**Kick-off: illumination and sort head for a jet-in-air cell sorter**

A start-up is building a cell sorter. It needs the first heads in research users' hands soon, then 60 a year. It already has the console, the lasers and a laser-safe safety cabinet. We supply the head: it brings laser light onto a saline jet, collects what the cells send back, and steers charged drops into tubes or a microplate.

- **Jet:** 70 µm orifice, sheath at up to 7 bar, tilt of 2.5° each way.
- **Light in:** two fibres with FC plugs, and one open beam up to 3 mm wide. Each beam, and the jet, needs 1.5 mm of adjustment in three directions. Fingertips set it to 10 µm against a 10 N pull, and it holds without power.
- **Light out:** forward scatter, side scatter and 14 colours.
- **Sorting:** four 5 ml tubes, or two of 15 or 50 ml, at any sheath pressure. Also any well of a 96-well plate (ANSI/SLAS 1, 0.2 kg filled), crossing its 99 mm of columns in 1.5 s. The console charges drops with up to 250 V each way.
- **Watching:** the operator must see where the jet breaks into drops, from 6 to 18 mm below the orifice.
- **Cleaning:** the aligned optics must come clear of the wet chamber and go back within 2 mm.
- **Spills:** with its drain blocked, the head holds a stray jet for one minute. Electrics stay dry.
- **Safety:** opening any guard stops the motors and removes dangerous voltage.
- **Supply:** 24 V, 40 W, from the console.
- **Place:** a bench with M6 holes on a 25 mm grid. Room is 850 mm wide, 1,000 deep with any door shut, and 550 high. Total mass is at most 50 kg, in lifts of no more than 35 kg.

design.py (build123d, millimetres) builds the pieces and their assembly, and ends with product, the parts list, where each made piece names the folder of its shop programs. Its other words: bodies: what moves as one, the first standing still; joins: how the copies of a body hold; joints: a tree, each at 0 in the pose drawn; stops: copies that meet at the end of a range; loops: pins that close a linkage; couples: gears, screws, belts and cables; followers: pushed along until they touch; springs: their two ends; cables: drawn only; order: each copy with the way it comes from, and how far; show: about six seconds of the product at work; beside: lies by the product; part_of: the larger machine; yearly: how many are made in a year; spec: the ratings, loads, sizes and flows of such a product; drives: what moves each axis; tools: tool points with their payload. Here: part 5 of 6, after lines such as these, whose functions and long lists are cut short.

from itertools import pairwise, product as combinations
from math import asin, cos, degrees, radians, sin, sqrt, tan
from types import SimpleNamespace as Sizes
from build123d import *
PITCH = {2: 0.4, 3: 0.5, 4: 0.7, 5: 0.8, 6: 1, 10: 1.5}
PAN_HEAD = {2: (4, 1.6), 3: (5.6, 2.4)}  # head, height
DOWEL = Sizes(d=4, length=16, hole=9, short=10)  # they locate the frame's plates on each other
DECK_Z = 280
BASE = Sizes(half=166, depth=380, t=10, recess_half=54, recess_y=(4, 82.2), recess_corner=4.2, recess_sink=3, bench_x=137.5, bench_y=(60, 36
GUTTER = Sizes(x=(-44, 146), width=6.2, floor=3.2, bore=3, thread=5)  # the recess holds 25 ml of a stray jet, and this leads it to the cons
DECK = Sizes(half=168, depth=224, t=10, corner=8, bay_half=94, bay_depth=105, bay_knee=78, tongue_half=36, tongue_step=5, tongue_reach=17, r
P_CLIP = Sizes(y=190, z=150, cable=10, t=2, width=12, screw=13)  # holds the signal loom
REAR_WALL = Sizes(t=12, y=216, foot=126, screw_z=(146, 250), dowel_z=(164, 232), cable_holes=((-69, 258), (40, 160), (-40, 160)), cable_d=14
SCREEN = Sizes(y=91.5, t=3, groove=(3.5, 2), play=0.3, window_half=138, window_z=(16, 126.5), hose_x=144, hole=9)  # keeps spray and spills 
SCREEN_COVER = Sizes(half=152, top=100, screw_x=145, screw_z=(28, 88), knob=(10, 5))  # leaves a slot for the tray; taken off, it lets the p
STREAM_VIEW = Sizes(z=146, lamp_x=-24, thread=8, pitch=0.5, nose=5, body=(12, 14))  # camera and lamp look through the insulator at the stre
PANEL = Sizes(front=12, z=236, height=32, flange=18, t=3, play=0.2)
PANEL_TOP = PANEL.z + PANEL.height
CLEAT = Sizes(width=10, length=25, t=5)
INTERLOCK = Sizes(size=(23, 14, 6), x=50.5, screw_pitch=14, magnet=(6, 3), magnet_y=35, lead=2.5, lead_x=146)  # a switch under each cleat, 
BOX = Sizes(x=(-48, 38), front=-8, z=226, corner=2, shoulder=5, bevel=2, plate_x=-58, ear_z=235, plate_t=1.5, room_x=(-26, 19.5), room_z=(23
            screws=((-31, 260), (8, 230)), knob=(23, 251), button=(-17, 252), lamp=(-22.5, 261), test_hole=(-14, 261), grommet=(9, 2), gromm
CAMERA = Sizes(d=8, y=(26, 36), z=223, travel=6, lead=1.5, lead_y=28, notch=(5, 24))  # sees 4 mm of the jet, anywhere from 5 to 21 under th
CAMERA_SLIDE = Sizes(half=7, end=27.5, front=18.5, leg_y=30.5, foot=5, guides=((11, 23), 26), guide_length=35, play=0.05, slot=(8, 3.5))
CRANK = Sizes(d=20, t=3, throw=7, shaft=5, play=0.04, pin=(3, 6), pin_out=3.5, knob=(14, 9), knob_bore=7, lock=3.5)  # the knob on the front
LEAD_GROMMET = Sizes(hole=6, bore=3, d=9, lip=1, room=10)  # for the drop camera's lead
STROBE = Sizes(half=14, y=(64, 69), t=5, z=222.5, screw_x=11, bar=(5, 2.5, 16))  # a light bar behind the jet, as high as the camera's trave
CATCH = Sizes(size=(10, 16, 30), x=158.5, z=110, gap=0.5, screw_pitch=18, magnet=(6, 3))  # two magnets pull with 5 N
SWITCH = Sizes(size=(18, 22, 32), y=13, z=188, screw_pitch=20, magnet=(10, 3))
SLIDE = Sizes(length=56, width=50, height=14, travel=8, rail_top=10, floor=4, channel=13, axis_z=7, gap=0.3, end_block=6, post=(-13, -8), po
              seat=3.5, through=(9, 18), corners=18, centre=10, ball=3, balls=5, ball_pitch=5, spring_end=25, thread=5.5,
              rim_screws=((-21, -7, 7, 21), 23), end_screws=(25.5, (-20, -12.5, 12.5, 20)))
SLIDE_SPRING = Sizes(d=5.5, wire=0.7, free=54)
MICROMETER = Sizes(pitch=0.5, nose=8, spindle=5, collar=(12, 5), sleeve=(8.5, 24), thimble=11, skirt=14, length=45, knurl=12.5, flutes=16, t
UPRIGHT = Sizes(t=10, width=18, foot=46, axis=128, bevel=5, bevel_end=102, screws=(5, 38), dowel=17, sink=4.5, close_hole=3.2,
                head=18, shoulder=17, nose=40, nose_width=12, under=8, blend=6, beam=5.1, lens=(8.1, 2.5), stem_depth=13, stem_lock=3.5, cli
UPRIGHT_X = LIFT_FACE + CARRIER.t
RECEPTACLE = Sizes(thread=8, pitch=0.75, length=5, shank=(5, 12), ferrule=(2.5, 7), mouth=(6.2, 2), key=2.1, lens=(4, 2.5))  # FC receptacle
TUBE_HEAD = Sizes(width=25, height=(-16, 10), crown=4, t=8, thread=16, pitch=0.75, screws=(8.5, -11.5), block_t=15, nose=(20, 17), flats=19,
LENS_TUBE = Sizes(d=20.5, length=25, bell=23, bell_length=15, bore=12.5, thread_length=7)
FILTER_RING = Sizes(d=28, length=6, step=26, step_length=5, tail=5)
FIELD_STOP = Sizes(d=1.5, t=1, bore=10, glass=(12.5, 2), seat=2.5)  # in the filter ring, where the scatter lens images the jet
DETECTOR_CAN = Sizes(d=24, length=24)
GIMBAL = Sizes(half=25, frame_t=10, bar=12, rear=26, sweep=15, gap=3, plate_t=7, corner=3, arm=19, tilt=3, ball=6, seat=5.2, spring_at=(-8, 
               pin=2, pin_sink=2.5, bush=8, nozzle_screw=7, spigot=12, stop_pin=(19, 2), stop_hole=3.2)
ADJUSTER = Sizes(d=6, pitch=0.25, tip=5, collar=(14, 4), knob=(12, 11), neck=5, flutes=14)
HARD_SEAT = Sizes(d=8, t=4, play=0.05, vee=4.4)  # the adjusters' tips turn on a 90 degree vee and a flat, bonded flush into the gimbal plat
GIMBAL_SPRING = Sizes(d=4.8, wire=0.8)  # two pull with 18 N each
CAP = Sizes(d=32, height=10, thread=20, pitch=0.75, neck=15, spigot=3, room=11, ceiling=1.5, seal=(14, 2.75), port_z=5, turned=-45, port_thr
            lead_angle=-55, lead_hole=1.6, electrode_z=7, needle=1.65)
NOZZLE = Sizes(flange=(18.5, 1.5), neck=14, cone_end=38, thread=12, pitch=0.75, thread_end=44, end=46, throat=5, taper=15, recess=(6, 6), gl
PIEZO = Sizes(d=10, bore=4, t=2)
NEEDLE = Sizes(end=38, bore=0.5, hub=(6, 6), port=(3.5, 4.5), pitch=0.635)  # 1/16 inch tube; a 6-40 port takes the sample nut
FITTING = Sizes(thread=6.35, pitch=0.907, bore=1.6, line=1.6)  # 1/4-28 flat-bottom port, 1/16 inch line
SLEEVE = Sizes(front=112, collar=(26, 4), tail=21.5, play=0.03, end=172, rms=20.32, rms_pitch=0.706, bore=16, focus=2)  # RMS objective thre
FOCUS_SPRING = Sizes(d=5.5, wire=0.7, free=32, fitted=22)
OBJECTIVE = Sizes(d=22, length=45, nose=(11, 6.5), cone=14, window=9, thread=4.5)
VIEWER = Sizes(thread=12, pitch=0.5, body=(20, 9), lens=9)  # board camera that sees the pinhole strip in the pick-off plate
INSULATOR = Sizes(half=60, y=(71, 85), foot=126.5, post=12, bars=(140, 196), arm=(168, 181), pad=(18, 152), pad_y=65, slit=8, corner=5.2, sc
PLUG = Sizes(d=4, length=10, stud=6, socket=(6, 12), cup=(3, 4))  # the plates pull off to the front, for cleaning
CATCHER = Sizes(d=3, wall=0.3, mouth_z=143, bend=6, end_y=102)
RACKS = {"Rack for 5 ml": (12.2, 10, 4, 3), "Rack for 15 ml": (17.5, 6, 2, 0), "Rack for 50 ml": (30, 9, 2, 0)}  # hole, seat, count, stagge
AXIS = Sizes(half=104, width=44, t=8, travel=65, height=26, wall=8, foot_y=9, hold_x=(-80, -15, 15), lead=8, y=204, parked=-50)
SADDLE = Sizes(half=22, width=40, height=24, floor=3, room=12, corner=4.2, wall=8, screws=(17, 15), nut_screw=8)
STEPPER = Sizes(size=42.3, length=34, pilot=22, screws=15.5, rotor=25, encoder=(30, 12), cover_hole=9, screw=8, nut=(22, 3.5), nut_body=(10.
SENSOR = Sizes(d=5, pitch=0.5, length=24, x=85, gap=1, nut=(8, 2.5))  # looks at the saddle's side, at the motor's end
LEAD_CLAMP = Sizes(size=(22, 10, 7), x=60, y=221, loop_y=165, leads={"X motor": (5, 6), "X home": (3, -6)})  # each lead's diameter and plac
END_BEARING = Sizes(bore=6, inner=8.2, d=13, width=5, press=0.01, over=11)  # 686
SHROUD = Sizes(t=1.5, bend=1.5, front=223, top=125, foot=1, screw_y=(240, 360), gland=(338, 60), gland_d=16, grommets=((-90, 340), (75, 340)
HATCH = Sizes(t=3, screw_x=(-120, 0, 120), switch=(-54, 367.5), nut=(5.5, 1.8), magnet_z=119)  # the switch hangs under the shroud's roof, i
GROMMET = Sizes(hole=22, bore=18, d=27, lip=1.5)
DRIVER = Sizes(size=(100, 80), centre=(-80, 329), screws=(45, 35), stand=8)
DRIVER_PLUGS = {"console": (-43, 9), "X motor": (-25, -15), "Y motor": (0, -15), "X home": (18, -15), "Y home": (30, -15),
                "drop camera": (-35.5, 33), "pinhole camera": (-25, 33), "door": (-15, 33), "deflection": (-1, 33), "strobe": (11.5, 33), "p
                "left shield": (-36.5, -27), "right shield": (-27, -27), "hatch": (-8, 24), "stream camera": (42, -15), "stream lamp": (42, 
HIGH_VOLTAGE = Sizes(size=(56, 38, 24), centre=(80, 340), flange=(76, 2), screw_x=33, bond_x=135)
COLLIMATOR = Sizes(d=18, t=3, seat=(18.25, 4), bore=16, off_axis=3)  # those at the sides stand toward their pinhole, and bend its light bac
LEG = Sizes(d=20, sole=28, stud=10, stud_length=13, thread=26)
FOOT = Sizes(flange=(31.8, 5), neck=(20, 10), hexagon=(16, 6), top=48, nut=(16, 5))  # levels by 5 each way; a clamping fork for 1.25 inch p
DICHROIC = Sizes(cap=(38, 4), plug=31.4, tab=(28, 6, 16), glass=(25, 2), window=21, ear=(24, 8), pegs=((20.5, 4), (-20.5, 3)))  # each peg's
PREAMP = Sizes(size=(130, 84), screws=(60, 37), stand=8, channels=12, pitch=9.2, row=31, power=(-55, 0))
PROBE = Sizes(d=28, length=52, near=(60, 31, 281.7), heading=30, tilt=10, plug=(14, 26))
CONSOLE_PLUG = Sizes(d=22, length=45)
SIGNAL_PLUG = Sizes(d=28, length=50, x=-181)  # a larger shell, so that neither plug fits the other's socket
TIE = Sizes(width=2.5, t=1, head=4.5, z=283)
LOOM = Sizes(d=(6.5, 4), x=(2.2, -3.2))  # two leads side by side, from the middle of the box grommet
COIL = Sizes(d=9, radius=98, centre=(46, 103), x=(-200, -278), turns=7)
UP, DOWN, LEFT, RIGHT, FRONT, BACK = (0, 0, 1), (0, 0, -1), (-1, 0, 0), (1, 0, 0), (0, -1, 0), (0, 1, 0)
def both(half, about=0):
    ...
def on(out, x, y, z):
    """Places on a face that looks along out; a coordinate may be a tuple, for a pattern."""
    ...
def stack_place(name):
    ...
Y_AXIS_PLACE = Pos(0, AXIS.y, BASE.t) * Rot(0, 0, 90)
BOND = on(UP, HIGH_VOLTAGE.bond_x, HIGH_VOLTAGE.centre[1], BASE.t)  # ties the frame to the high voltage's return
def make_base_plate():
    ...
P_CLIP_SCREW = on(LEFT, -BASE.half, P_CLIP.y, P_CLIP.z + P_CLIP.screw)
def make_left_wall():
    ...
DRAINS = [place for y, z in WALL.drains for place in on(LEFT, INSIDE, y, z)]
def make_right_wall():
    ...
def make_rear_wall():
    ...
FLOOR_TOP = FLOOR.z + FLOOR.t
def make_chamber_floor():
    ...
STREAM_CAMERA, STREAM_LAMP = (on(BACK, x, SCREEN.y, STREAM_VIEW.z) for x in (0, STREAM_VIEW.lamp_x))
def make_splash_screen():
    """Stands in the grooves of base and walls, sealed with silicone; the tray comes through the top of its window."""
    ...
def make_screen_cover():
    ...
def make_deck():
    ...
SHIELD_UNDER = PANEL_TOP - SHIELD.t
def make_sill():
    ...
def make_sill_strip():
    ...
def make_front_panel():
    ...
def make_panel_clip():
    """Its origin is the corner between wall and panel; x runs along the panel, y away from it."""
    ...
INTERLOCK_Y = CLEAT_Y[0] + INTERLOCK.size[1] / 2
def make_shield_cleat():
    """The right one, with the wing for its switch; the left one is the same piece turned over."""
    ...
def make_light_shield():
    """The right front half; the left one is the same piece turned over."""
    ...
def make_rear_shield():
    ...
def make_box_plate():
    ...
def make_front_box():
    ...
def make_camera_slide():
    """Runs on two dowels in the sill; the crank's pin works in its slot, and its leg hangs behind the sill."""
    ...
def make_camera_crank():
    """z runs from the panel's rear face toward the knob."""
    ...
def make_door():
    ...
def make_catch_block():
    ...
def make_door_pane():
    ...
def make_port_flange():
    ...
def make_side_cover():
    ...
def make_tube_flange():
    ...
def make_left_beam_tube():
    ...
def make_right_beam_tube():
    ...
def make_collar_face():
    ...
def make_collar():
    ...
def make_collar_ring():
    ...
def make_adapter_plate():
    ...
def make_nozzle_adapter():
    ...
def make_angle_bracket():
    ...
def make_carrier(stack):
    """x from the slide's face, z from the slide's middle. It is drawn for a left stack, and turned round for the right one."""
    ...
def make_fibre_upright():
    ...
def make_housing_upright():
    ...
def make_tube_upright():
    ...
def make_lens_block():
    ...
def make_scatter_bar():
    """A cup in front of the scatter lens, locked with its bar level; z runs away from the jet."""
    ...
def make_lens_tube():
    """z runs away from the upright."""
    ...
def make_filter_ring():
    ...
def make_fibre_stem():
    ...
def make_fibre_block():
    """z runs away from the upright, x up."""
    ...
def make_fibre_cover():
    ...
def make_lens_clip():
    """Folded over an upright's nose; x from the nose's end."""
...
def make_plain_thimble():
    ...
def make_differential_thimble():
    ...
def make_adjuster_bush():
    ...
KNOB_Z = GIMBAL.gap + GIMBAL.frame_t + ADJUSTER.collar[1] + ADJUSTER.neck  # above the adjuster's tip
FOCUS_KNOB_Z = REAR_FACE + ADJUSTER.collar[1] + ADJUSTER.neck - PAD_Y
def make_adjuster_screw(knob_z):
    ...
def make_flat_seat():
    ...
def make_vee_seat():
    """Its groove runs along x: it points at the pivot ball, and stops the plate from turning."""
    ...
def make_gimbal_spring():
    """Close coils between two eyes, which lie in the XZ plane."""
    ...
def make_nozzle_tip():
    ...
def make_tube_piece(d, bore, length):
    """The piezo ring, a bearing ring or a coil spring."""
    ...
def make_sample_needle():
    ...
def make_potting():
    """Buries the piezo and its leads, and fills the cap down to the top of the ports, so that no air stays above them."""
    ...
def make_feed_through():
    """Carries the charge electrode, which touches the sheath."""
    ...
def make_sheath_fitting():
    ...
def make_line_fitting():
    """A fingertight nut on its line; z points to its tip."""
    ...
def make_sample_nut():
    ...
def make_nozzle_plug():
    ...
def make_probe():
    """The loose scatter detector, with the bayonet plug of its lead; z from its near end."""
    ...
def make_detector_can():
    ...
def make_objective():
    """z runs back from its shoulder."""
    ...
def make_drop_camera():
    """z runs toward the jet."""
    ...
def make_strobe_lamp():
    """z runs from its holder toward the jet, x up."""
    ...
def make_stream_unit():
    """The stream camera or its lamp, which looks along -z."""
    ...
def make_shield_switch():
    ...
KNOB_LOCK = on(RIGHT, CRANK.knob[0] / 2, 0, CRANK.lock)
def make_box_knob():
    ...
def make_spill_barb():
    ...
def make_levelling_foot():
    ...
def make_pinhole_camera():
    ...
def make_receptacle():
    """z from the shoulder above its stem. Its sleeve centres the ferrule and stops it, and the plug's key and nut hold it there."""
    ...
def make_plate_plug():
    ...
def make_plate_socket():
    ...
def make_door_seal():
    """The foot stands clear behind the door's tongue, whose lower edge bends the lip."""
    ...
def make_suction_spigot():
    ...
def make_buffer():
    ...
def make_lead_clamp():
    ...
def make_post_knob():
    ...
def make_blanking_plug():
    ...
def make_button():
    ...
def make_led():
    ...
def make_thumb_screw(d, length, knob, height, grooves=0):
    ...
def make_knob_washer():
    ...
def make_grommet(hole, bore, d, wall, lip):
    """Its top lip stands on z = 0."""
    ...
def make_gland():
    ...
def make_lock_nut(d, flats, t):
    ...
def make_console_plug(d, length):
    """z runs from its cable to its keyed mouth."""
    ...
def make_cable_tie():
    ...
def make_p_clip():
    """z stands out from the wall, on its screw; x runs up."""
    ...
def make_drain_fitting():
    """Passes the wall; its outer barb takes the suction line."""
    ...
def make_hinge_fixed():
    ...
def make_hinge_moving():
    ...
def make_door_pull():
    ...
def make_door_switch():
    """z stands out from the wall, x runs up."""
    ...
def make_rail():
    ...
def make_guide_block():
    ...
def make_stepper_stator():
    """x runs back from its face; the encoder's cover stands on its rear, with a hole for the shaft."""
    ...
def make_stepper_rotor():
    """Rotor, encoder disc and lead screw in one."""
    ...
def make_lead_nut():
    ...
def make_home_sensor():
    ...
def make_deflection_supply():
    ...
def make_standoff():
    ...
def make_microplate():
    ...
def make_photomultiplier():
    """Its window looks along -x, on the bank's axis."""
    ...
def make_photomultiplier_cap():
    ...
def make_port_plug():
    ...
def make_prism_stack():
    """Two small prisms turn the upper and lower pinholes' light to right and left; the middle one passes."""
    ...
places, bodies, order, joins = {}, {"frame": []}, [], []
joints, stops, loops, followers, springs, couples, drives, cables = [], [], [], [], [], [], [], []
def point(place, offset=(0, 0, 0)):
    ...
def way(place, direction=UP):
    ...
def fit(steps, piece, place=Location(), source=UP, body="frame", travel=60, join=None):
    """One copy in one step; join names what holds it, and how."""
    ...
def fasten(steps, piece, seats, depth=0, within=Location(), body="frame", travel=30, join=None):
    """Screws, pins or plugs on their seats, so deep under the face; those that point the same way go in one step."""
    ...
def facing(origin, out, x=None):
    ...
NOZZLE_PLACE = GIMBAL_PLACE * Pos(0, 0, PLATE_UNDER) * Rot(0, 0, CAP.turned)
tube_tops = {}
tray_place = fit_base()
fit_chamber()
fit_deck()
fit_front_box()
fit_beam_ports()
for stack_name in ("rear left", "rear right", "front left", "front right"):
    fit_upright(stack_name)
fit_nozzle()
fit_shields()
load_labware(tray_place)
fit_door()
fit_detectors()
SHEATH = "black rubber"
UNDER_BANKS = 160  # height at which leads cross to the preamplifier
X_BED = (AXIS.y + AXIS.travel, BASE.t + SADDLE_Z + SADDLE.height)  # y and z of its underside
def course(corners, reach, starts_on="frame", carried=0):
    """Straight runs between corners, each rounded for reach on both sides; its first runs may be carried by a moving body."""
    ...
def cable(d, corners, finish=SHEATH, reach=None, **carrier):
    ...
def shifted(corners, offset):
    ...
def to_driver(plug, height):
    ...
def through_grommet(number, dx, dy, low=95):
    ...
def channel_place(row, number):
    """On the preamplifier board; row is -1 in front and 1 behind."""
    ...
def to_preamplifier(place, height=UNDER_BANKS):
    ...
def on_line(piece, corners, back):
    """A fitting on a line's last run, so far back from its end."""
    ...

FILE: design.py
def rolling_lead(plug, start, lane, height):
    """From the X axis through the clamp under its bed, round a loop that rolls beside the Y axis, and through the clamp on the base to the board."""
    d, offset = LEAD_CLAMP.leads[plug]
    x, high, low, out = LEAD_CLAMP.x + offset, X_BED[1] - d / 2, BASE.t + d / 2, LEAD_CLAMP.size[1]
    carried = [*start, (x, start[-1][1], high), (x, X_BED[0] - out, high)]
    fixed = [(x, LEAD_CLAMP.y - out, low), (x, 285, low), (lane, 312, low), (lane, 370, low), (lane, 370, height), (-30, 370, height), *to_driver(plug, height)]
    cables.append({"d": d, "finish": SHEATH, "through": [*course(carried, 4 * d, "arm Y", len(carried)), ["frame", [x, LEAD_CLAMP.loop_y, (high + low) / 2], DOWN], *course(fixed, 4 * d)]})


def lay_power():
    gland, (centre_y, centre_z), sides = point(SHROUD_GLAND[0]), COIL.centre, 8
    corner_r, count = COIL.radius / cos(radians(180 / sides)), sides * COIL.turns - sides // 2
    coil = [(COIL.x[0] + (COIL.x[1] - COIL.x[0]) * k / count, centre_y - corner_r * sin(radians(360 * (k + 0.5) / sides)), centre_z - corner_r * cos(radians(360 * (k + 0.5) / sides))) for k in range(count + 1)]
    floor, outside = centre_z - COIL.radius, COIL.x[1]
    umbilical = [to_driver("console", gland[2])[1], (DRIVER.centre[0] + DRIVER_PLUGS["console"][0], *gland[1:]), (outside, *gland[1:]), (outside, 250, floor), (COIL.x[0], 150, floor), *coil,
                 (outside - 12, 210, 100), (outside - 12, 260, CONSOLE_PLUG.d / 2), (outside - 12, 380, CONSOLE_PLUG.d / 2)]
    cable(COIL.d, umbilical, reach=41)
    on_line("Console plug", umbilical, 0)
    screw_z, sensor_end = X_BED[1] + SCREW_Z, SADDLE.width / 2 + SENSOR.gap + SENSOR.length
    rolling_lead("X motor", [(125, X_BED[0] + out, screw_z) for out in (STEPPER.size / 2, 45)], 36, 72)
    rolling_lead("X home", [(SENSOR.x, X_BED[0] + out, screw_z) for out in (sensor_end, sensor_end + 12)], 28, 80)
    cable(5, [(0, AXIS.y + AXIS.half + 25, BASE.t + SCREW_Z + STEPPER.size / 2), (0, AXIS.y + AXIS.half + 25, 86), *to_driver("Y motor", 86)])
    sensor = [point(Y_AXIS_PLACE, (SENSOR.x, out, SCREW_Z)) for out in (sensor_end, sensor_end + 24)]
    cable(3, [*sensor, (sensor[1][0], 305, sensor[1][2] + 4), *to_driver("Y home", sensor[1][2] + 4)], reach=10)
    switch = (BASE.half + SWITCH.size[0] / 2, SWITCH.y + SWITCH.size[1] / 2, SWITCH.z)
    cable(4, [switch, (switch[0], 55, SWITCH.z), (240, 55, 190), (270, 60, 120), (240, 64, 50), (185, 72, 70), (switch[0], 240, 150), (60, 300, 140), (-50, 320, 140), *through_grommet(0, -4, 5.3), *to_driver("door", 60)], reach=35)
    cable(3, [*to_preamplifier(PREAMP.power, 150)[::-1], (-50, 385, 150), *through_grommet(0, 1.5, 6), *to_driver("preamplifier", 60)])
    (hatch_x, hatch_y), hatch_plug = HATCH.switch, to_driver("hatch", 50)
    roof_z = SHROUD.top - SHROUD.t - INTERLOCK.size[2] / 2
    cable(INTERLOCK.lead, [(hatch_x - INTERLOCK.size[0] / 2, hatch_y, roof_z), (hatch_plug[0][0], hatch_y, roof_z), (hatch_plug[0][0], hatch_y, 66), *hatch_plug], reach=10)
    supply_x, supply_y = HIGH_VOLTAGE.centre
    supply_top = BASE.t + HIGH_VOLTAGE.size[2]
    cable(3, [(supply_x - 20, supply_y + 14, supply_top), (supply_x - 20, supply_y + 14, 76), *to_driver("deflection", 76)])
    bond = point(BOND[0], (0, 0, PAN_HEAD[3][1]))
    cable(2, [(supply_x + 20, supply_y, supply_top), (supply_x + 20, supply_y, 52), (*bond[:2], 52), bond], "#9bb52a rubber")
    hole_x, hole_z = REAR_WALL.cable_holes[1]
    for side in both(1):
        from_socket = [point(plate_plugs(side)[0], (0, 0, out)) for out in (PLUG.socket[1] + PLUG.cup[1], 60)]
        cable(4, [*from_socket, (hole_x + 3 * side, 185, hole_z), (hole_x + 3 * side, 260, hole_z), *through_grommet(1, 3 * side, 0, supply_top)], "red rubber", 12)
    hole_x, hole_z = REAR_WALL.cable_holes[2]
    for plug, (seat,), side in (("stream camera", STREAM_CAMERA, 1), ("stream lamp", STREAM_LAMP, -1)):
        from_unit = [point(seat, (0, 0, STREAM_VIEW.body[1] + out)) for out in (0, 25)]
        cable(3, [*from_unit, (hole_x + 2 * side, 185, hole_z), (hole_x + 2 * side, 260, hole_z), *through_grommet(2, 3, 3 * side), *to_driver(plug, 60)])
    hole_x, hole_z = REAR_WALL.cable_holes[0]
    for plug, side in (("left shield", -1), ("right shield", 1)):  # under the panel's flange, then along the wall under the deck, clear of the hung optics
        lane, switch_z, under_deck, through = side * INTERLOCK.lead_x, SHIELD_UNDER - CLEAT.t - INTERLOCK.size[2] / 2, DECK_Z - DECK.t - 3, hole_z + 3.3 * side
        cable(INTERLOCK.lead, [(side * (INTERLOCK.x + INTERLOCK.size[0] / 2), INTERLOCK_Y, switch_z), (lane, INTERLOCK_Y, switch_z), (lane, 42, under_deck - 4), (lane, 60, under_deck), (lane, 180, under_deck),
                               (hole_x + 1, 180, through), (hole_x + 1, 245, through), *through_grommet(2, -3, 3 * side), *to_driver(plug, 66)], reach=10)
    on_floor = FLOOR_TOP + 0.8
    strobe = [(0, STROBE.y[1], STROBE.z), (0, 82, on_floor), (-50, 108, on_floor), (-56, 150, on_floor), (hole_x + 3, 185, hole_z), (hole_x + 3, 245, hole_z), *through_grommet(0, 0, -6.5), *to_driver("strobe", 60)]
    for side, finish in ((-0.7, "red rubber"), (0.7, SHEATH)):
        cable(1.2, shifted(strobe, (side, 0, 0)), finish, 8)
    viewer = [point(VIEWER_SEAT[0], (0, 0, VIEWER.body[1] + out)) for out in (0, 15)]
    cable(3, [*viewer, (-75, 300, 190), *through_grommet(0, -5.5, -4), *to_driver("pinhole camera", 60)])
    tied = [Vector(-38, 82, 319), Vector(-61, 128, 304)]
    loom = shifted([(*BOX.grommet, z) for z in (BOX.loom_z, 272, 302)], (LOOM.x[0], 0, 0)) + [(-9, 24, 326), *tied, (-72, 152, 288), (-86, 245, 288), (-84, 275, 200), *through_grommet(0, 3, 0)]
    video = shifted(loom, (LOOM.x[1] - LOOM.x[0], 0, 0))
    cable(LOOM.d[0], loom + to_driver("front box", 70), reach=40)
    cable(LOOM.d[1], video + to_driver("drop camera", 70), reach=40)
    lead_x, lead_z = BOX.camera_lead
    pigtail = [(0, CAMERA.lead_y, CAMERA.z + CAMERA.d / 2), (0, CAMERA.lead_y, 256), (lead_x, CAMERA.lead_y, 256), (lead_x, CAMERA.lead_y, lead_z), (lead_x, BOX.grommet[1], lead_z), (*video[0][:2], lead_z), video[0]]
    cable(CAMERA.lead, pigtail, reach=6, starts_on="camera", carried=1)  # the drop camera's own lead, with a loop for its travel; it is joined to the loom in the front box
    for ((x, z), rear), side in combinations(((BOX.button, BOX.front + 10), (BOX.lamp, BOX.front + BOX.wall + 5)), both(1)):  # the thick lead's cores, to stop button and ready lamp
        cable(1, [loom[0], (*loom[0][:2], 247), (0, 7.5, 247), (x + side, 7.5, z), (x + side, rear, z)], "red rubber", 3)
    fit(order, "Cable tie", Pos(*BOX.grommet, TIE.z), travel=10)
    along = (tied[1] - tied[0]).normalized()
    fit(order, "Cable tie", facing((tied[0] + tied[1]) / 2, along, along.cross(Vector(DOWN))) * Pos(LOOM.x[0], 0, -TIE.width / 2), travel=10)


LEADS = {
    ("left", "A2"): ((-150, 288), -1, 1), ("left", "A3"): ((-308, 312), -1, 0), ("left", "B end"): ((-295, 515), 1, 0), ("left", "B2"): ((-165, 525), 1, 2), ("left", "B3"): ((-225, 528), 1, 1),
    ("right", "A2"): ((238, 240), -1, 9), ("right", "A3"): ((300, 245), -1, 10), ("right", "A end"): ((360, 383), -1, 11), ("right", "B end"): ((295, 515), 1, 11), ("right", "B1"): ((172, 528), 1, 9), ("right", "B2"): ((245, 520), 1, 10),
    ("rear", "A2"): ((100, 660), 1, 7), ("rear", "A end"): ((-32, 782), 1, 6), ("rear", "B end"): ((-115, 765), 1, 5), ("rear", "B1"): ((-160, 600), 1, 4)}
GATHER = {"left": (-120, 380), "right": (120, 380), "rear": (0, 480)}
ARCH = 34


def lay_signals():
    for (bank, port), (drop, row, number) in LEADS.items():
        x, y, z = tube_tops[bank, port]
        cable(4, [(x, y, z), (x, y, z + ARCH), (*drop, z + ARCH), (*drop, UNDER_BANKS), (*GATHER[bank], UNDER_BANKS), *to_preamplifier(channel_place(row, number))], reach=28)
    can_end = UPRIGHT_X - LENS_TUBE.length - LENS_TUBE.bell_length - FILTER_RING.length - FILTER_RING.step_length - DETECTOR_CAN.length
    can = stack_place("front left") * Pos(can_end, 0, UPRIGHT.foot + UPRIGHT.axis)
    cable(3, [point(can), point(can, (-14, 0, 0)), point(can, (-14, 40, -25)), (-185, 240, 310), (-185, 250, UNDER_BANKS), *to_preamplifier(channel_place(-1, 3))], starts_on="front left Z", carried=1)
    probe = Pos(*PROBE.near) * Rot(0, 0, -PROBE.heading) * Rot(PROBE.tilt - 90, 0, 0)
    fit(order, "Scatter probe", probe, way(probe, (0, -0.6, -0.8)), "probe", 80)
    joints.append({"name": "probe", "type": "ball", "on": "frame", "moves": "probe", "at": point(probe, (0, 0, -PROBE.plug[1])), "axis": way(probe), "slack": True})
    hole_x, hole_z = REAR_WALL.cable_holes[0]
    cable(4, [point(probe, (0, 0, -PROBE.plug[1])), point(probe, (0, 0, -PROBE.plug[1] - 18)), (21, -37, 261), (-18, -13, 283), (-44, 38, 284), (-61, 74, 277), (-68, 100, 259), (hole_x - 2, 160, hole_z), (hole_x - 2, 245, hole_z),
              (-45, 290, UNDER_BANKS), *to_preamplifier(channel_place(-1, 4))], reach=30, starts_on="probe", carried=1)
    lead, piezo = NOZZLE_PLACE * ELECTRODE[0], NOZZLE_PLACE * PIEZO_LEADS[0]
    corners = [point(lead, (0, 0, 4)), point(lead, (0, 0, 13)), (-27, 15, 273), (-48, 29, 273), (-76, 49, 277)]
    cable(3, corners, starts_on="nozzle lean", carried=1)
    on_line("Nozzle plug", corners, 0)
    for side in both(0.3):  # the piezo's own two wires leave through the potting, on the dry side
        cable(0.3, [point(piezo, (0, side, (PIEZO.d - CAP.d) / 2)), point(piezo, (0, side, 3)), point(lead, (0, side, 7))], "red rubber", starts_on="nozzle lean", carried=2)
    clip_x = -BASE.half - P_CLIP.t - P_CLIP.cable / 2
    signals = [*to_preamplifier((0, 0), 140)[::-1], (-130, 300, 140), (clip_x, 265, P_CLIP.z), (clip_x, 120, P_CLIP.z), (-186, 30, 175), (-186, -50, 110), (SIGNAL_PLUG.x, -40, SIGNAL_PLUG.d / 2), (SIGNAL_PLUG.x, 25, SIGNAL_PLUG.d / 2)]
    cable(P_CLIP.cable, signals, reach=40)
    fit(order, "P-clip", facing(P_CLIP_SCREW[0].position, LEFT, UP), LEFT, travel=20)
    fasten(order, "Button screw M4x8", P_CLIP_SCREW, -P_CLIP.t)
    on_line("Signal plug", signals, 0)

def lay_fluids():
    green = [(250, 5, 340), (195, 2, 339), (120, -15, 335), (76, -27, 315), (36, -38, 268), (4, -59, 234), (-39, -100, 212)]
    second = [(247, 6, 316), (195, -2, 327), (160, -11, 338), (110, -29, 333), (78, -41, 311), (56, -54, 280), (38, -74, 244), (12, -125, 215)]
    blue = [(250, 1, 366), (212, 4, 358), (162, -2, 323), (130, -8, 295), (84, -14, 268), (34, -20, 249), (-10, -18, 237), (-62, -12, 234)]
    for corners, finish in ((green, "#7fd39a plastic"), (second, "#7fd39a plastic"), (blue, "#8dbdf0 plastic")):
        cable(FITTING.line, corners, finish, 18)
        on_line("Line fitting", corners[::-1], 21)
    on_line("Line fitting", green, 30)
    on_line("Sample nut", blue, 14)
    drain, beside, level = point(DRAINS[0], (0, 0, 14)), SCREEN.hose_x, INSULATOR.drain_z
    cable(5, [(0, CATCHER.end_y, level), (0, CATCHER.end_y + 27, level), (beside, CATCHER.end_y + 27, level), (beside, 70, level), (beside, 70, 62), (105, 70, 50), (105, *drain[1:]), drain],
          "clear", 16)  # waste, drawn off by the console's vacuum


lay_power()
lay_signals()
lay_fluids()


def placed(piece, shape):
    return [place * shape for place in places[piece]]


if __name__ == "__main__":
    assembly = Compound(children=[
        *placed("Base plate", make_base_plate()),  # Base plate
        *placed("Spill barb", make_spill_barb()),  # Spill barb
        *placed("Standoff", make_standoff()),  # Standoff
        *placed("Driver board", make_driver_board()),  # Driver board
        *placed("Deflection supply", make_deflection_supply()),  # Deflection supply
        *placed("Axis bed", make_axis_bed()),  # Axis bed
        *placed("Guide rail", make_rail()),  # Guide rail
        *placed("Guide block", make_guide_block()),  # Guide block
        *placed("Saddle", make_saddle()),  # Saddle
        *placed("Stepper stator", make_stepper_stator()),  # Stepper stator
        *placed("Stepper rotor", make_stepper_rotor()),  # Stepper rotor
        *placed("Lead nut", make_lead_nut()),  # Lead nut
        *placed("Motor plate", make_motor_plate()),  # Motor plate
        *placed("Buffer", make_buffer()),  # Buffer
        *placed("Sensor tab", make_sensor_tab()),  # Sensor tab
        *placed("Lead clamp", make_lead_clamp()),  # Lead clamp
        *placed("Bearing block", make_bearing_block()),  # Bearing block
        *placed("Bearing outer ring", make_tube_piece(END_BEARING.d, END_BEARING.inner + 0.05, END_BEARING.width)),  # Bearing outer ring
        *placed("Bearing inner ring", make_tube_piece(END_BEARING.inner, END_BEARING.bore, END_BEARING.width)),  # Bearing inner ring
        *placed("Home sensor", make_home_sensor()),  # Home sensor
        *placed("Sensor nut", make_lock_nut(SENSOR.d, *SENSOR.nut)),  # Sensor nut
        *placed("Tray arm", make_tray_arm()),  # Tray arm
        *placed("Microplate", make_microplate()),  # Microplate
        *placed("Rack for 5 ml", make_rack(*RACKS["Rack for 5 ml"])),  # Rack for 5 ml
        *placed("Rack for 15 ml", make_rack(*RACKS["Rack for 15 ml"])),  # Rack for 15 ml
        *placed("Rack for 50 ml", make_rack(*RACKS["Rack for 50 ml"])),  # Rack for 50 ml
        *placed("Left wall", make_left_wall()),  # Left wall
        *placed("Right wall", make_right_wall()),  # Right wall
        *placed("Drain fitting", make_drain_fitting()),  # Drain fitting
        *placed("Suction spigot", make_suction_spigot()),  # Suction spigot
        *placed("Splash screen", make_splash_screen()),  # Splash screen
        *placed("Screen cover", make_screen_cover()),  # Screen cover
        *placed("Cover screw", make_thumb_screw(3, 2 * SCREEN.t, *SCREEN_COVER.knob, 12)),  # Cover screw
        *placed("Stream camera", make_stream_unit()),  # Stream camera
        *placed("Stream lamp", make_stream_unit()),  # Stream lamp
        *placed("Screen grommet", make_grommet(SCREEN.hole, SCREEN.hole - 3, SCREEN.hole + 4, SCREEN.t, GROMMET.lip)),  # Screen grommet
        *placed("Motor shroud", make_motor_shroud()),  # Motor shroud
        *placed("Cable gland", make_gland()),  # Cable gland
        *placed("Gland nut", make_lock_nut(SHROUD.gland_d, 22, 4)),  # Gland nut
        *placed("Shroud grommet", make_grommet(GROMMET.hole, GROMMET.bore, GROMMET.d, SHROUD.t, GROMMET.lip)),  # Shroud grommet
        *placed("Hatch", make_hatch()),  # Hatch
        *placed("Chamber floor", make_chamber_floor()),  # Chamber floor
        *placed("Sill", make_sill()),  # Sill
        *placed("Sill strip", make_sill_strip()),  # Sill strip
        *placed("Door seal", make_door_seal()),  # Door seal
        *placed("Strobe holder", make_strobe_holder()),  # Strobe holder
        *placed("Objective mount", make_objective_mount()),  # Objective mount
        *placed("Strobe lamp", make_strobe_lamp()),  # Strobe lamp
        *placed("Focus sleeve", make_focus_sleeve()),  # Focus sleeve
        *placed("Focus lug", make_focus_lug()),  # Focus lug
        *placed("Focus pad", make_dowel(DOWEL.d, DOWEL.short)),  # Focus pad
        *placed("Focus spring", make_tube_piece(FOCUS_SPRING.d, FOCUS_SPRING.d - 2 * FOCUS_SPRING.wire, FOCUS_SPRING.fitted)),  # Focus spring
        *placed("Focus bush", make_adjuster_bush()),  # Focus bush
        *placed("Focus screw", make_adjuster_screw(FOCUS_KNOB_Z)),  # Focus screw
        *placed("Objective", make_objective()),  # Objective
        *placed("Obscuration bar", make_obscuration_bar()),  # Obscuration bar
        *placed("Insulator", make_insulator()),  # Insulator
        *placed("Plate socket", make_plate_socket()),  # Plate socket
        *placed("Plate plug", make_plate_plug()),  # Plate plug
        *placed("Deflection plate", make_deflection_plate()),  # Deflection plate
        *placed("Waste catcher", make_waste_catcher()),  # Waste catcher
        *placed("Rear wall", make_rear_wall()),  # Rear wall
        *placed("Wall grommet", make_grommet(REAR_WALL.cable_d, REAR_WALL.cable_d - 3, REAR_WALL.cable_d + 4, REAR_WALL.t, GROMMET.lip)),  # Wall grommet
        *placed("Front panel", make_front_panel()),  # Front panel
        *placed("Panel clip", make_panel_clip()),  # Panel clip
        *placed("Shield cleat", make_shield_cleat()),  # Shield cleat
        *placed("Light shield", make_light_shield()),  # Light shield
        *placed("Rear shield", make_rear_shield()),  # Rear shield
        *placed("Shield switch", make_shield_switch()),  # Shield switch
        *placed("Shield magnet", make_disc(*INTERLOCK.magnet)),  # Shield magnet
        *placed("Deck", make_deck()),  # Deck
        *placed("Post knob", make_post_knob()),  # Post knob
        *placed("Box plate", make_box_plate()),  # Box plate
        *placed("Drop camera", make_drop_camera()),  # Drop camera
        *placed("Camera slide", make_camera_slide()),  # Camera slide
        *placed("Camera crank", make_camera_crank()),  # Camera crank
        *placed("Knob washer", make_knob_washer()),  # Knob washer
        *placed("Lead grommet", make_grommet(LEAD_GROMMET.hole, LEAD_GROMMET.bore, LEAD_GROMMET.d, PANEL.t, LEAD_GROMMET.lip)),  # Lead grommet
        *placed("Front box", make_front_box()),  # Front box
        *placed("Push button", make_button()),  # Push button
        *placed("Ready lamp", make_led()),  # Ready lamp
        *placed("Box grommet", make_grommet(BOX.grommet_hole, BOX.grommet_hole - 1.5, BOX.grommet_hole + 3, PANEL_TOP - BOX.room_z[1], 3)),  # Box grommet
        *placed("Box knob", make_box_knob()),  # Box knob
        *placed("Port flange", make_port_flange()),  # Port flange
        *placed("Side cover", make_side_cover()),  # Side cover
        *placed("Tube flange", make_tube_flange()),  # Tube flange
        *placed("Left beam tube", make_left_beam_tube()),  # Left beam tube
        *placed("Collar", make_collar()),  # Collar
        *placed("Collar face", make_collar_face()),  # Collar face
        *placed("Collar ring", make_collar_ring()),  # Collar ring
        *placed("Right beam tube", make_right_beam_tube()),  # Right beam tube
        *placed("Adapter plate", make_adapter_plate()),  # Adapter plate
        *placed("Slide body", make_slide_body()),  # Slide body
        *placed("Slide carriage", make_slide_carriage()),  # Slide carriage
        *placed("Slide spring", make_slide_spring()),  # Slide spring
        *placed("Angle bracket", make_angle_bracket()),  # Angle bracket
        *placed("Carrier", make_carrier("front left")),  # Carrier
        *placed("Rear carrier", make_carrier("rear left")),  # Rear carrier
        *placed("Differential barrel", make_micrometer_barrel()),  # Differential barrel
        *placed("Differential thimble", make_differential_thimble()),  # Differential thimble
        *placed("Fibre upright", make_fibre_upright()),  # Fibre upright
        *placed("Focusing lens", make_disc(UPRIGHT.lens[0] - 0.1, UPRIGHT.lens[1])),  # Focusing lens
        *placed("Cylinder lens", make_disc(UPRIGHT.lens[0] - 0.1, UPRIGHT.lens[1])),  # Cylinder lens
        *placed("Expander lens", make_disc(UPRIGHT.lens[0] - 0.1, UPRIGHT.lens[1])),  # Expander lens
        *placed("Lens clip", make_lens_clip()),  # Lens clip
        *placed("Fibre stem", make_fibre_stem()),  # Fibre stem
        *placed("Fibre block", make_fibre_block()),  # Fibre block
        *placed("Fibre receptacle", make_receptacle()),  # Fibre receptacle
        *placed("Collimating lens", make_disc(*RECEPTACLE.lens)),  # Collimating lens
        *placed("Fibre cover", make_fibre_cover()),  # Fibre cover
        *placed("Housing upright", make_housing_upright()),  # Housing upright
        *placed("Nose plate", make_nose_plate()),  # Nose plate
        *placed("Expander housing", make_expander_housing()),  # Expander housing
        *placed("Lens cell", make_lens_cell()),  # Lens cell
        *placed("Expander cap", make_expander_cap()),  # Expander cap
        *placed("Plain barrel", make_micrometer_barrel()),  # Plain barrel
        *placed("Plain thimble", make_plain_thimble()),  # Plain thimble
        *placed("Tube upright", make_tube_upright()),  # Tube upright
        *placed("Lens block", make_lens_block()),  # Lens block
        *placed("Scatter lens", make_disc(*TUBE_HEAD.lens)),  # Scatter lens
        *placed("Scatter bar", make_scatter_bar()),  # Scatter bar
        *placed("Scatter filter", make_disc(*FIELD_STOP.glass)),  # Scatter filter
        *placed("Lens tube", make_lens_tube()),  # Lens tube
        *placed("Filter ring", make_filter_ring()),  # Filter ring
        *placed("Detector can", make_detector_can()),  # Detector can
        *placed("Nozzle adapter", make_nozzle_adapter()),  # Nozzle adapter
        *placed("Black angle bracket", make_angle_bracket()),  # Black angle bracket
        *placed("Nozzle bracket", make_nozzle_bracket()),  # Nozzle bracket
        *placed("Nozzle cap", make_nozzle_cap()),  # Nozzle cap
        *placed("Piezo ring", make_tube_piece(PIEZO.d, PIEZO.bore, PIEZO.t)),  # Piezo ring
        *placed("Sample needle", make_sample_needle()),  # Sample needle
        *placed("Potting", make_potting()),  # Potting
        *placed("Charge feed-through", make_feed_through()),  # Charge feed-through
        *placed("Sheath fitting", make_sheath_fitting()),  # Sheath fitting
        *placed("Purge fitting", make_sheath_fitting()),  # Purge fitting
        *placed("Cap O-ring", make_o_ring(CAP.room, 1.5)),  # Cap O-ring
        *placed("Nozzle body", make_nozzle_body()),  # Nozzle body
        *placed("Union nut", make_union_nut()),  # Union nut
        *placed("Nozzle tip", make_nozzle_tip()),  # Nozzle tip
        *placed("Tip O-ring", make_o_ring(NOZZLE.ring, 1.5)),  # Tip O-ring
        *placed("Tip nut", make_tip_nut()),  # Tip nut
        *placed("Gimbal plate", make_gimbal_plate()),  # Gimbal plate
        *placed("Vee seat", make_vee_seat()),  # Vee seat
        *placed("Flat seat", make_flat_seat()),  # Flat seat
        *placed("Pivot ball", make_ball()),  # Pivot ball
        *placed("Gimbal frame", make_gimbal_frame()),  # Gimbal frame
        *placed("Gimbal spring", make_gimbal_spring()),  # Gimbal spring
        *placed("Adjuster bush", make_adjuster_bush()),  # Adjuster bush
        *placed("Adjuster screw", make_adjuster_screw(KNOB_Z)),  # Adjuster screw
        *placed("Door", make_door()),  # Door
        *placed("Door pane", make_door_pane()),  # Door pane
        *placed("Door pull", make_door_pull()),  # Door pull
        *placed("Door magnet", make_disc(*SWITCH.magnet)),  # Door magnet
        *placed("Catch block", make_catch_block()),  # Catch block
        *placed("Catch magnet", make_disc(*CATCH.magnet)),  # Catch magnet
        *placed("Hinge fixed leaf", make_hinge_fixed()),  # Hinge fixed leaf
        *placed("Hinge moving leaf", make_hinge_moving()),  # Hinge moving leaf
        *placed("Door switch", make_door_switch()),  # Door switch
        *placed("Relay collar", make_relay_collar()),  # Relay collar
        *placed("Relay tube", make_relay_tube()),  # Relay tube
        *placed("Pinhole camera", make_pinhole_camera()),  # Pinhole camera
        *placed("Pick-off plate", make_disc(*DICHROIC.glass)),  # Pick-off plate
        *placed("Centre block", make_centre_block()),  # Centre block
        *placed("Side collimator", make_disc(COLLIMATOR.d, COLLIMATOR.t)),  # Side collimator
        *placed("Rear collimator", make_disc(COLLIMATOR.d, COLLIMATOR.t)),  # Rear collimator
        *placed("Blanking plug", make_blanking_plug()),  # Blanking plug
        *placed("Seam strip", make_seam_strip()),  # Seam strip
        *placed("Leg", make_leg()),  # Leg
        *placed("Levelling foot", make_levelling_foot()),  # Levelling foot
        *placed("Foot nut", make_lock_nut(LEG.stud, *FOOT.nut)),  # Foot nut
        *placed("Switch nut", make_lock_nut(3, *HATCH.nut)),  # Switch nut
        *placed("Preamplifier board", make_preamplifier_board()),  # Preamplifier board
        *placed("Pinhole carrier", make_pinhole_carrier()),  # Pinhole carrier
        *placed("Pinhole strip", make_pinhole_strip()),  # Pinhole strip
        *placed("Prism stack", make_prism_stack()),  # Prism stack
        *placed("Hood", make_hood()),  # Hood
        *placed("Left bank", make_left_bank()),  # Left bank
        *placed("Tube socket", make_tube_socket()),  # Tube socket
        *placed("Photomultiplier", make_photomultiplier()),  # Photomultiplier
        *placed("Photomultiplier cap", make_photomultiplier_cap()),  # Photomultiplier cap
        *placed("Port plug", make_port_plug()),  # Port plug
        *placed("Blue filter holder", make_filter_holder()),  # Blue filter holder
        *placed("Band filter", make_disc(*DICHROIC.glass)),  # Band filter
        *placed("Laser stop filter", make_disc(*DICHROIC.glass)),  # Laser stop filter
        *placed("Cross-talk filter", make_disc(*DICHROIC.glass)),  # Cross-talk filter
        *placed("Scatter splitter", make_disc(*DICHROIC.glass)),  # Scatter splitter
        *placed("Side scatter filter", make_disc(*DICHROIC.glass)),  # Side scatter filter
        *placed("Slot blank", make_slot_blank()),  # Slot blank
        *placed("Black filter holder", make_filter_holder()),  # Black filter holder
        *placed("Black dichroic holder", make_dichroic_holder()),  # Black dichroic holder
        *placed("Dichroic mirror", make_disc(*DICHROIC.glass)),  # Dichroic mirror
        *placed("Right bank", make_right_bank()),  # Right bank
        *placed("Blue dichroic holder", make_dichroic_holder()),  # Blue dichroic holder
        *placed("Console plug", make_console_plug(CONSOLE_PLUG.d, CONSOLE_PLUG.length)),  # Console plug
        *placed("Signal plug", make_console_plug(SIGNAL_PLUG.d, SIGNAL_PLUG.length)),  # Signal plug
        *placed("Cable tie", make_cable_tie()),  # Cable tie
        *placed("Scatter probe", make_probe()),  # Scatter probe
        *placed("Nozzle plug", make_nozzle_plug()),  # Nozzle plug
        *placed("P-clip", make_p_clip()),  # P-clip
        *placed("Line fitting", make_line_fitting()),  # Line fitting
        *placed("Sample nut", make_sample_nut()),  # Sample nut
        *placed("Pan screw M3x6", make_pan_screw(3, 6)),  # Pan screw M3x6
        *placed("Pan screw M3x5", make_pan_screw(3, 5)),  # Pan screw M3x5
        *placed("Cap screw M4x10", make_cap_screw(4, 10)),  # Cap screw M4x10
        *placed("Cap screw M3x6", make_cap_screw(3, 6)),  # Cap screw M3x6
        *placed("Cap screw M3x8", make_cap_screw(3, 8)),  # Cap screw M3x8
        *placed("Cap screw M3x12", make_cap_screw(3, 12)),  # Cap screw M3x12
        *placed("Cap screw M3x10", make_cap_screw(3, 10)),  # Cap screw M3x10
        *placed("Cap screw M5x16", make_cap_screw(5, 16)),  # Cap screw M5x16
        *placed("Button screw M3x6", make_button_screw(3, 6)),  # Button screw M3x6
        *placed("Button screw M3x8", make_button_screw(3, 8)),  # Button screw M3x8
        *placed("Cap screw M4x16", make_cap_screw(4, 16)),  # Cap screw M4x16
        *placed("Cap screw M4x20", make_cap_screw(4, 20)),  # Cap screw M4x20
        *placed("Set screw M3x6", make_set_screw(3, 6)),  # Set screw M3x6
        *placed("Cap screw M4x12", make_cap_screw(4, 12)),  # Cap screw M4x12
        *placed("Cap screw M6x12", make_cap_screw(6, 12)),  # Cap screw M6x12
        *placed("Pan screw M3x20", make_pan_screw(3, 20)),  # Pan screw M3x20
        *placed("Cap screw M3x25", make_cap_screw(3, 25)),  # Cap screw M3x25
        *placed("Button screw M5x45", make_button_screw(5, 45)),  # Button screw M5x45
        *placed("Set screw M5x10", make_set_screw(5, 10)),  # Set screw M5x10
        *placed("Dowel 2.5x12", make_dowel(2.5, 12)),  # Dowel 2.5x12
        *placed("Pan screw M2x4", make_pan_screw(2, 4)),  # Pan screw M2x4
        *placed("Set screw M3x3", make_set_screw(3, 3)),  # Set screw M3x3
        *placed("Pan screw M2x5", make_pan_screw(2, 5)),  # Pan screw M2x5
        *placed("Button screw M3x5", make_button_screw(3, 5)),  # Button screw M3x5
        *placed("Pan screw M2x8", make_pan_screw(2, 8)),  # Pan screw M2x8
        *placed("Dowel 2x10", make_dowel(2, 10)),  # Dowel 2x10
        *placed("Dowel 4x10", make_dowel(DOWEL.d, DOWEL.short)),  # Dowel 4x10
        *placed("Dowel 4x16", make_dowel(DOWEL.d, DOWEL.length)),  # Dowel 4x16
        *placed("Set screw M4x10", make_set_screw(4, 10)),  # Set screw M4x10
        *placed("Cap screw M4x14", make_cap_screw(4, 14)),  # Cap screw M4x14
        *placed("Cap screw M4x35", make_cap_screw(4, 35)),  # Cap screw M4x35
        *placed("Button screw M4x8", make_button_screw(4, 8)),  # Button screw M4x8
        *placed("Button screw M3x10", make_button_screw(3, 10)),  # Button screw M3x10
        *placed("Set screw M2x2", make_set_screw(2, 2)),  # Set screw M2x2
        *placed("Set screw M3x4", make_set_screw(3, 4)),  # Set screw M3x4
        *placed("Dowel 3x6", make_dowel(*CRANK.pin)),  # Dowel 3x6
        *placed("Dowel 4x35", make_dowel(DOWEL.d, CAMERA_SLIDE.guide_length)),  # Dowel 4x35
    ])

ALUMINIUM, SHEET, ACETAL = "aluminium 6061-T6", "aluminium 5052-H32", "acetal (POM)"
PALE, BLACK, SLATE = "#c4c6b8 paint", "#1b1b1e paint", "#3c454d paint"
PALE_ANODISED, BLACK_ANODISED, MAUVE, DARK_MAUVE, PINK = (f"{colour} anodised aluminium" for colour in ("#c4c6b8", "#1b1b1e", "#b9a0a8", "#5b4750", "#c3b9bd"))
SLIDE_UNIT = f"ball slide 50 x 56 x 14, 16 mm travel, stainless, with a return spring {SLIDE_SPRING.free} long when free (UMR5.16 type)"
STEPPER_UNIT = "NEMA 17 stepper 24 V 1 A 0.28 N m with encoder, Tr8x8 lead screw with a 6 k5 journal, and anti-backlash nut"
GUIDE_UNIT = "linear guide MGW12, rail 180 with one block"
ADJUSTER_UNIT = "fine adjuster M6 x 0.25 with ball tip and locking bush"
FOCUS_UNIT = "long fine adjuster M6 x 0.25 x 70 with ball tip and locking bush"
PMT_UNIT = "photomultiplier module, side-on, 15 V 0.4 W, with its own high-voltage supply, which a control input of 0 to 4 V sets (H957 type)"
FIBRE_UNIT = "FC fibre collimator with ceramic sleeve and a lens of focal length 8, M8 x 0.75, on a 5 shank"
HINGE_UNIT = "butt hinge 40 x 44 with 90 degree stop, stainless"


def made(material, finish, *names, folder=None, **more):
    return {name: {"folder": folder or name.lower().replace(" ", "_"), "material": material, "finish": finish, **more} for name in names}


def bought(what, finish, material, grams=None, *threads, **more):
    return {"bought": what, "finish": finish, "material": material, **({"grams": grams} if grams else {}), **({"threads": list(threads)} if threads else {}), **more}


def thread(male, d, pitch, z0, z1, place=Location()):
    return {"male": male, "d": d, "pitch": pitch, "from": point(place, (0, 0, z0)), "to": point(place, (0, 0, z1))}


def tapped(seats, depth):
    return [thread(False, 3, PITCH[3], 0, -depth, seat) for seat in seats]


STANDARDS = {"Cap screw": "ISO4762", "Button screw": "ISO7380", "Pan screw": "ISO7045", "Set screw": "ISO4026", "Dowel": "ISO2338"}
pieces = {
    **made(ALUMINIUM, PALE, "Base plate", "Left wall", "Right wall", "Rear wall", "Deck", "Shield cleat", "Front box", "Port flange", "Side cover", "Tube flange", "Right beam tube",
           "Adapter plate", "Angle bracket", "Carrier", "Rear carrier", "Fibre upright", "Housing upright", "Tube upright", "Lens block", "Lens tube", "Fibre block", "Fibre cover", "Nose plate",
           "Expander housing", "Expander cap", "Objective mount", "Light shield", "Axis bed", "Motor plate", "Bearing block", "Saddle", "Tray arm", "Leg", "Hatch",
           "Splash screen", "Screen cover", "Rear shield", "Sensor tab", "Seam strip"),
    **made(ALUMINIUM, "#a9ada9 paint", "Centre block", "Right bank", "Left bank"),
    **made(ALUMINIUM, PALE_ANODISED, "Fibre stem", "Lens cell"),
    **made(ALUMINIUM, BLACK, "Left beam tube"),
    **made(ALUMINIUM, BLACK_ANODISED, "Chamber floor", "Sill", "Filter ring", "Relay tube", "Relay collar", "Hood", "Pinhole carrier", "Tube socket", "Catch block", "Focus lug", "Strobe holder", "Camera slide"),
    **made(ALUMINIUM, BLACK, "Black angle bracket", folder="angle_bracket"),
    **made(ALUMINIUM, PINK, "Sill strip", "Front panel"),
    **made(ALUMINIUM, "#a4b08f paint", "Panel clip", "Box plate"),
    **made(ALUMINIUM, MAUVE, "Nozzle adapter", "Nozzle bracket", "Gimbal frame"),
    **made(ALUMINIUM, DARK_MAUVE, "Gimbal plate"),
    **made(ALUMINIUM, SLATE, "Collar face", "Collar"),
    **made(SHEET, BLACK, "Door"),
    **made(SHEET, PALE, "Motor shroud"),
    **made("acrylic", "clear", "Door pane"),
    **made(ACETAL, "white plastic", "Collar ring", "Insulator", *RACKS),
    **made("PPSU", "black plastic", "Nozzle cap", "Nozzle body", "Tip nut"),
    **made("stainless steel 303", "stainless steel", "Union nut"),
    **made("brass C360", "brass", "Focus sleeve", "Camera crank"),
    **made("stainless steel 304", "stainless steel", "Lens clip", "Pinhole strip"),
    **made("stainless steel 316", "blackened steel", "Obscuration bar", "Scatter bar"),
    **made("stainless steel 316", "stainless steel", "Deflection plate", "Waste catcher"),
    **made("ABS", "#4f83b0 plastic", "Blue filter holder", folder="filter_holder"),
    **made("ABS", "black plastic", "Black filter holder", folder="filter_holder"),
    **made("ABS", "#4f83b0 plastic", "Blue dichroic holder", folder="dichroic_holder"),
    **made("ABS", "black plastic", "Black dichroic holder", folder="dichroic_holder"),
    **made("ABS", "black plastic", "Slot blank"),
    **made("FR4", "green", "Driver board", "Preamplifier board"),
    **{name: {"bought": f"{standard} {name[len(kind) + 1:]}", "finish": "stainless steel"} for name in places for kind, standard in STANDARDS.items() if name.startswith(kind)},
    "Slide body": bought(SLIDE_UNIT, "stainless steel", "stainless steel 420", 100, *tapped(on(DOWN, both(SLIDE.centre), both(SLIDE.centre), 0), SLIDE.floor)),
    "Slide carriage": bought(SLIDE_UNIT, "#7d7f82 paint", "stainless steel 420", 115, *tapped(SLIDE_TAPPED, SLIDE.thread), thread(False, MICROMETER.nose, MICROMETER.pitch, 0, -SLIDE.end_block, SLIDE_NOSE)),
    "Slide spring": bought(SLIDE_UNIT, "steel", "spring steel", 1.3),
    **{f"{kind} barrel": bought(f"{kind.lower()} micrometer head, 16 mm, 0.5 a turn", "stainless steel", "stainless steel 303", 11, thread(True, MICROMETER.nose, MICROMETER.pitch, 0, -SLIDE.end_block),
                                thread(False, MICROMETER.spindle, MICROMETER.pitch, -SLIDE.end_block, MICROMETER.sleeve[1])) for kind in ("Plain", "Differential")},
    **{f"{kind} thimble": bought(f"{kind.lower()} micrometer head, 16 mm, 0.5 a turn", "stainless steel", "stainless steel 303", 22, thread(True, MICROMETER.spindle, MICROMETER.pitch, SPINDLE_TIP, THIMBLE_ROOM)) for kind in ("Plain", "Differential")},
    **{name: bought(unit, "brass", "brass C360", 5, thread(False, ADJUSTER.d, ADJUSTER.pitch, 0, GIMBAL.frame_t + ADJUSTER.collar[1])) for name, unit in (("Adjuster bush", ADJUSTER_UNIT), ("Focus bush", FOCUS_UNIT))},
    "Adjuster screw": bought(ADJUSTER_UNIT, "stainless steel", "stainless steel 303", 13, thread(True, ADJUSTER.d, ADJUSTER.pitch, ADJUSTER.tip / 2, KNOB_Z)),
    "Focus screw": bought(FOCUS_UNIT, "stainless steel", "stainless steel 303", 24, thread(True, ADJUSTER.d, ADJUSTER.pitch, ADJUSTER.tip / 2, FOCUS_KNOB_Z)),
    "Focus spring": bought(f"compression spring {FOCUS_SPRING.wire} x {FOCUS_SPRING.d}, free length {FOCUS_SPRING.free}, 1 N/mm", "stainless steel", "stainless spring steel 301", 0.9),
    "Vee seat": bought(f"kinematic vee seat {HARD_SEAT.d} x {HARD_SEAT.t}, 90 degrees, hardened stainless, 54 HRC, lapped", "stainless steel", "stainless steel 420", 1.3),
    "Flat seat": bought(f"kinematic flat seat {HARD_SEAT.d} x {HARD_SEAT.t}, hardened stainless, 54 HRC, lapped", "stainless steel", "stainless steel 420", 1.5),
    "Focus pad": bought(f"hardened dowel pin ISO 8734 {DOWEL.d} x {DOWEL.short}, stainless C1, 460 to 560 HV", "stainless steel", "stainless steel 420", 1),
    "Pivot ball": {"bought": f"BALL {GIMBAL.ball}", "material": "stainless steel 420"},
    "Gimbal spring": bought(f"extension spring {GIMBAL_SPRING.wire} x {GIMBAL_SPRING.d}, free length 14.5 in the eyes, 5.6 N/mm", "stainless steel", "stainless spring steel 301", 0.7),
    "Nozzle tip": bought("ceramic nozzle tip, 70 micrometre orifice", "white", "ceramic", 0.5),
    "Piezo ring": bought("piezo ring 10 x 4 x 2, epoxy-coated, 50 V, to 200 kHz", "grey", "ceramic", 1),
    "Potting": bought("medical-grade epoxy potting resin", "black plastic", "epoxy", 0.2),
    "Sample needle": bought("stainless capillary 1/16 inch x 0.5 bore, in a PEEK hub with a 6-40 port", "black plastic", "stainless steel 316", 0.8, thread(False, NEEDLE.port[0], NEEDLE.pitch, NEEDLE.hub[1], NEEDLE.hub[1] - NEEDLE.port[1])),
    "Charge feed-through": bought("sealed feed-through, insulating body with one stainless electrode", "black plastic", "PEEK", 0.3),
    **{name: bought("adapter from 1/4-28 flat-bottom to a 10-32 port for 1/16 inch line, 17 bar", finish, "PEEK", 3, thread(True, FITTING.thread, FITTING.pitch, 1, 0.4 - CAP.port_thread))
       for name, finish in (("Sheath fitting", "#e6d23c plastic"), ("Purge fitting", "black plastic"))},
    "Cap O-ring": {"bought": f"ORING {CAP.room}x1.5", "material": "rubber EPDM"},
    "Tip O-ring": {"bought": f"ORING {NOZZLE.ring}x1.5", "material": "rubber EPDM"},
    "Objective": bought("microscope objective 20x, 15 mm working distance, RMS thread", "stainless steel", "brass C360", 70, thread(True, SLEEVE.rms, SLEEVE.rms_pitch, 0, OBJECTIVE.thread)),
    "Scatter lens": bought("lens 12.5 x 3, focal length 30, coated", "clear", "glass", 0.9),
    "Scatter filter": bought("band-pass filter 12.5 x 2, 488/10 nm", "clear", "glass", 0.6),
    "Focusing lens": bought("cylinder lens 8 x 2.5, fused silica, focal length 45, axis level", "clear", "glass", 0.3),
    "Cylinder lens": bought("cylinder lens 8 x 2.5, fused silica, focal length 75, axis upright", "clear", "glass", 0.3),
    "Expander lens": bought("cylinder lens 8 x 2.5, fused silica, focal length 150, axis upright", "clear", "glass", 0.3),
    "Band filter": bought("band-pass filter 25 x 2", "clear", "glass", 2.5),
    "Laser stop filter": bought("notch filter 25 x 2, for its bank's laser line", "clear", "glass", 2.5),
    "Cross-talk filter": bought("notch filter 25 x 2 for 405, 561 and 640 nm, which passes 488", "clear", "glass", 2.5),
    "Scatter splitter": bought("beam splitter 25 x 2, passes 5% and reflects 95% at 45 degrees", "clear", "glass", 2.5),
    "Side scatter filter": bought("band-pass filter 25 x 2, 488/10 nm", "clear", "glass", 2.5),
    "Pick-off plate": bought("beam sampler 25 x 2, reflects 5% at 45 degrees", "clear", "glass", 2.5),
    "Side collimator": bought("lens 18 x 3, focal length 80, coated", "clear", "glass", 1.8),
    "Rear collimator": bought("lens 18 x 3, focal length 150, coated", "clear", "glass", 1.8),
    "Fibre receptacle": bought(FIBRE_UNIT, "stainless steel", "stainless steel 303", 2),
    "Collimating lens": bought(FIBRE_UNIT, "clear", "glass", 0.1),

    "Dichroic mirror": bought("dichroic mirror 25 x 2 for 45 degrees", "clear", "glass", 2.5),
    "Prism stack": bought("cemented prism stack 10 x 10 x 16", "clear", "glass", 3),
    "Detector can": bought("amplified photodiode 15 V 0.2 W with current output, in a 24 mm can, M16 x 0.75", "#41434d paint", ALUMINIUM, 25, thread(True, TUBE_HEAD.thread, TUBE_HEAD.pitch, 0, -FILTER_RING.tail)),
    "Photomultiplier": bought(PMT_UNIT, "black plastic", "glass", 95),
    "Photomultiplier cap": bought(PMT_UNIT, "white plastic", ACETAL, 5),
    "Port plug": bought("light-tight plug for a 20 hole", "black rubber", "rubber EPDM", 2),
    "Blanking plug": bought("blanking plug for a 5 hole", "black rubber", "rubber EPDM", 0.1),
    "Drop camera": bought("macro camera 5 V 0.5 W, 8 x 10, 4 mm field at 16 mm, with voice-coil focus from 12 to 24", "black plastic", "stainless steel 303", 2),
    **{name: bought(f"{what}, sealed, with an M8 x 0.5 nose", "stainless steel", "stainless steel 303", 7, thread(True, STREAM_VIEW.thread, STREAM_VIEW.pitch, 0, -STREAM_VIEW.nose))
       for name, what in (("Stream camera", "camera 5 V 0.5 W, 70 degree field at 36 mm"), ("Stream lamp", "white LED lamp 24 V 0.5 W, 90 degrees"))},
    "Pinhole camera": bought("board camera 5 V 0.5 W with M12 lens of 25 mm", "black plastic", "ABS", 8, thread(True, VIEWER.thread, VIEWER.pitch, 0, -VIEWER.lens)),
    "Push button": bought("latching stop button M8 x 0.5, normally closed, 24 V 0.1 A", "#1f9d62 plastic", "PA6", 2, thread(True, 8, 0.5, 0, -10)),
    "Strobe lamp": bought("diffused LED light bar 5 x 16 on a 3 mm stem, 2 V 20 mA", "white plastic", "PC", 0.3),
    "Ready lamp": {"bought": "LED 3", "finish": "grey plastic"},
    "Box knob": bought("fluted knob 14 x 9 for a 5 shaft, tapped M3", "black plastic", ALUMINIUM, 3, *tapped(KNOB_LOCK, (CRANK.knob[0] - CRANK.shaft) / 2)),
    "Knob washer": bought("curved spring washer 10 x 5.3 x 0.25, 0.8 high, 17 N at 0.5", "stainless steel", "stainless spring steel 301", 0.1, flexible=True),
    "Lead grommet": bought("grommet for a 6 hole in a 3 wall", "black rubber", "rubber EPDM", 0.2),
    "Cover screw": bought("knurled thumb screw M3 x 6", "stainless steel", "stainless steel 303", 3, thread(True, 3, PITCH[3], 0, -2 * SCREEN.t)),
    "Spill barb": bought("hose barb M5 for 5 mm hose", "white plastic", "PP", 0.4, thread(True, GUTTER.thread, PITCH[GUTTER.thread], 0, -5)),
    "Levelling foot": bought("levelling foot M10 with a 31.8 clamping flange", "stainless steel", "stainless steel 303", 72, thread(True, LEG.stud, PITCH[LEG.stud], FOOT.neck[1] + FOOT.hexagon[1], FOOT.top)),
    "Foot nut": {"bought": "ISO4035 M10", "finish": "stainless steel"},
    "Switch nut": bought("thin hexagon nut M3, 5.5 across flats, 1.8 high", "stainless steel", "stainless steel 303", 0.3, thread(False, 3, PITCH[3], 0, HATCH.nut[1])),
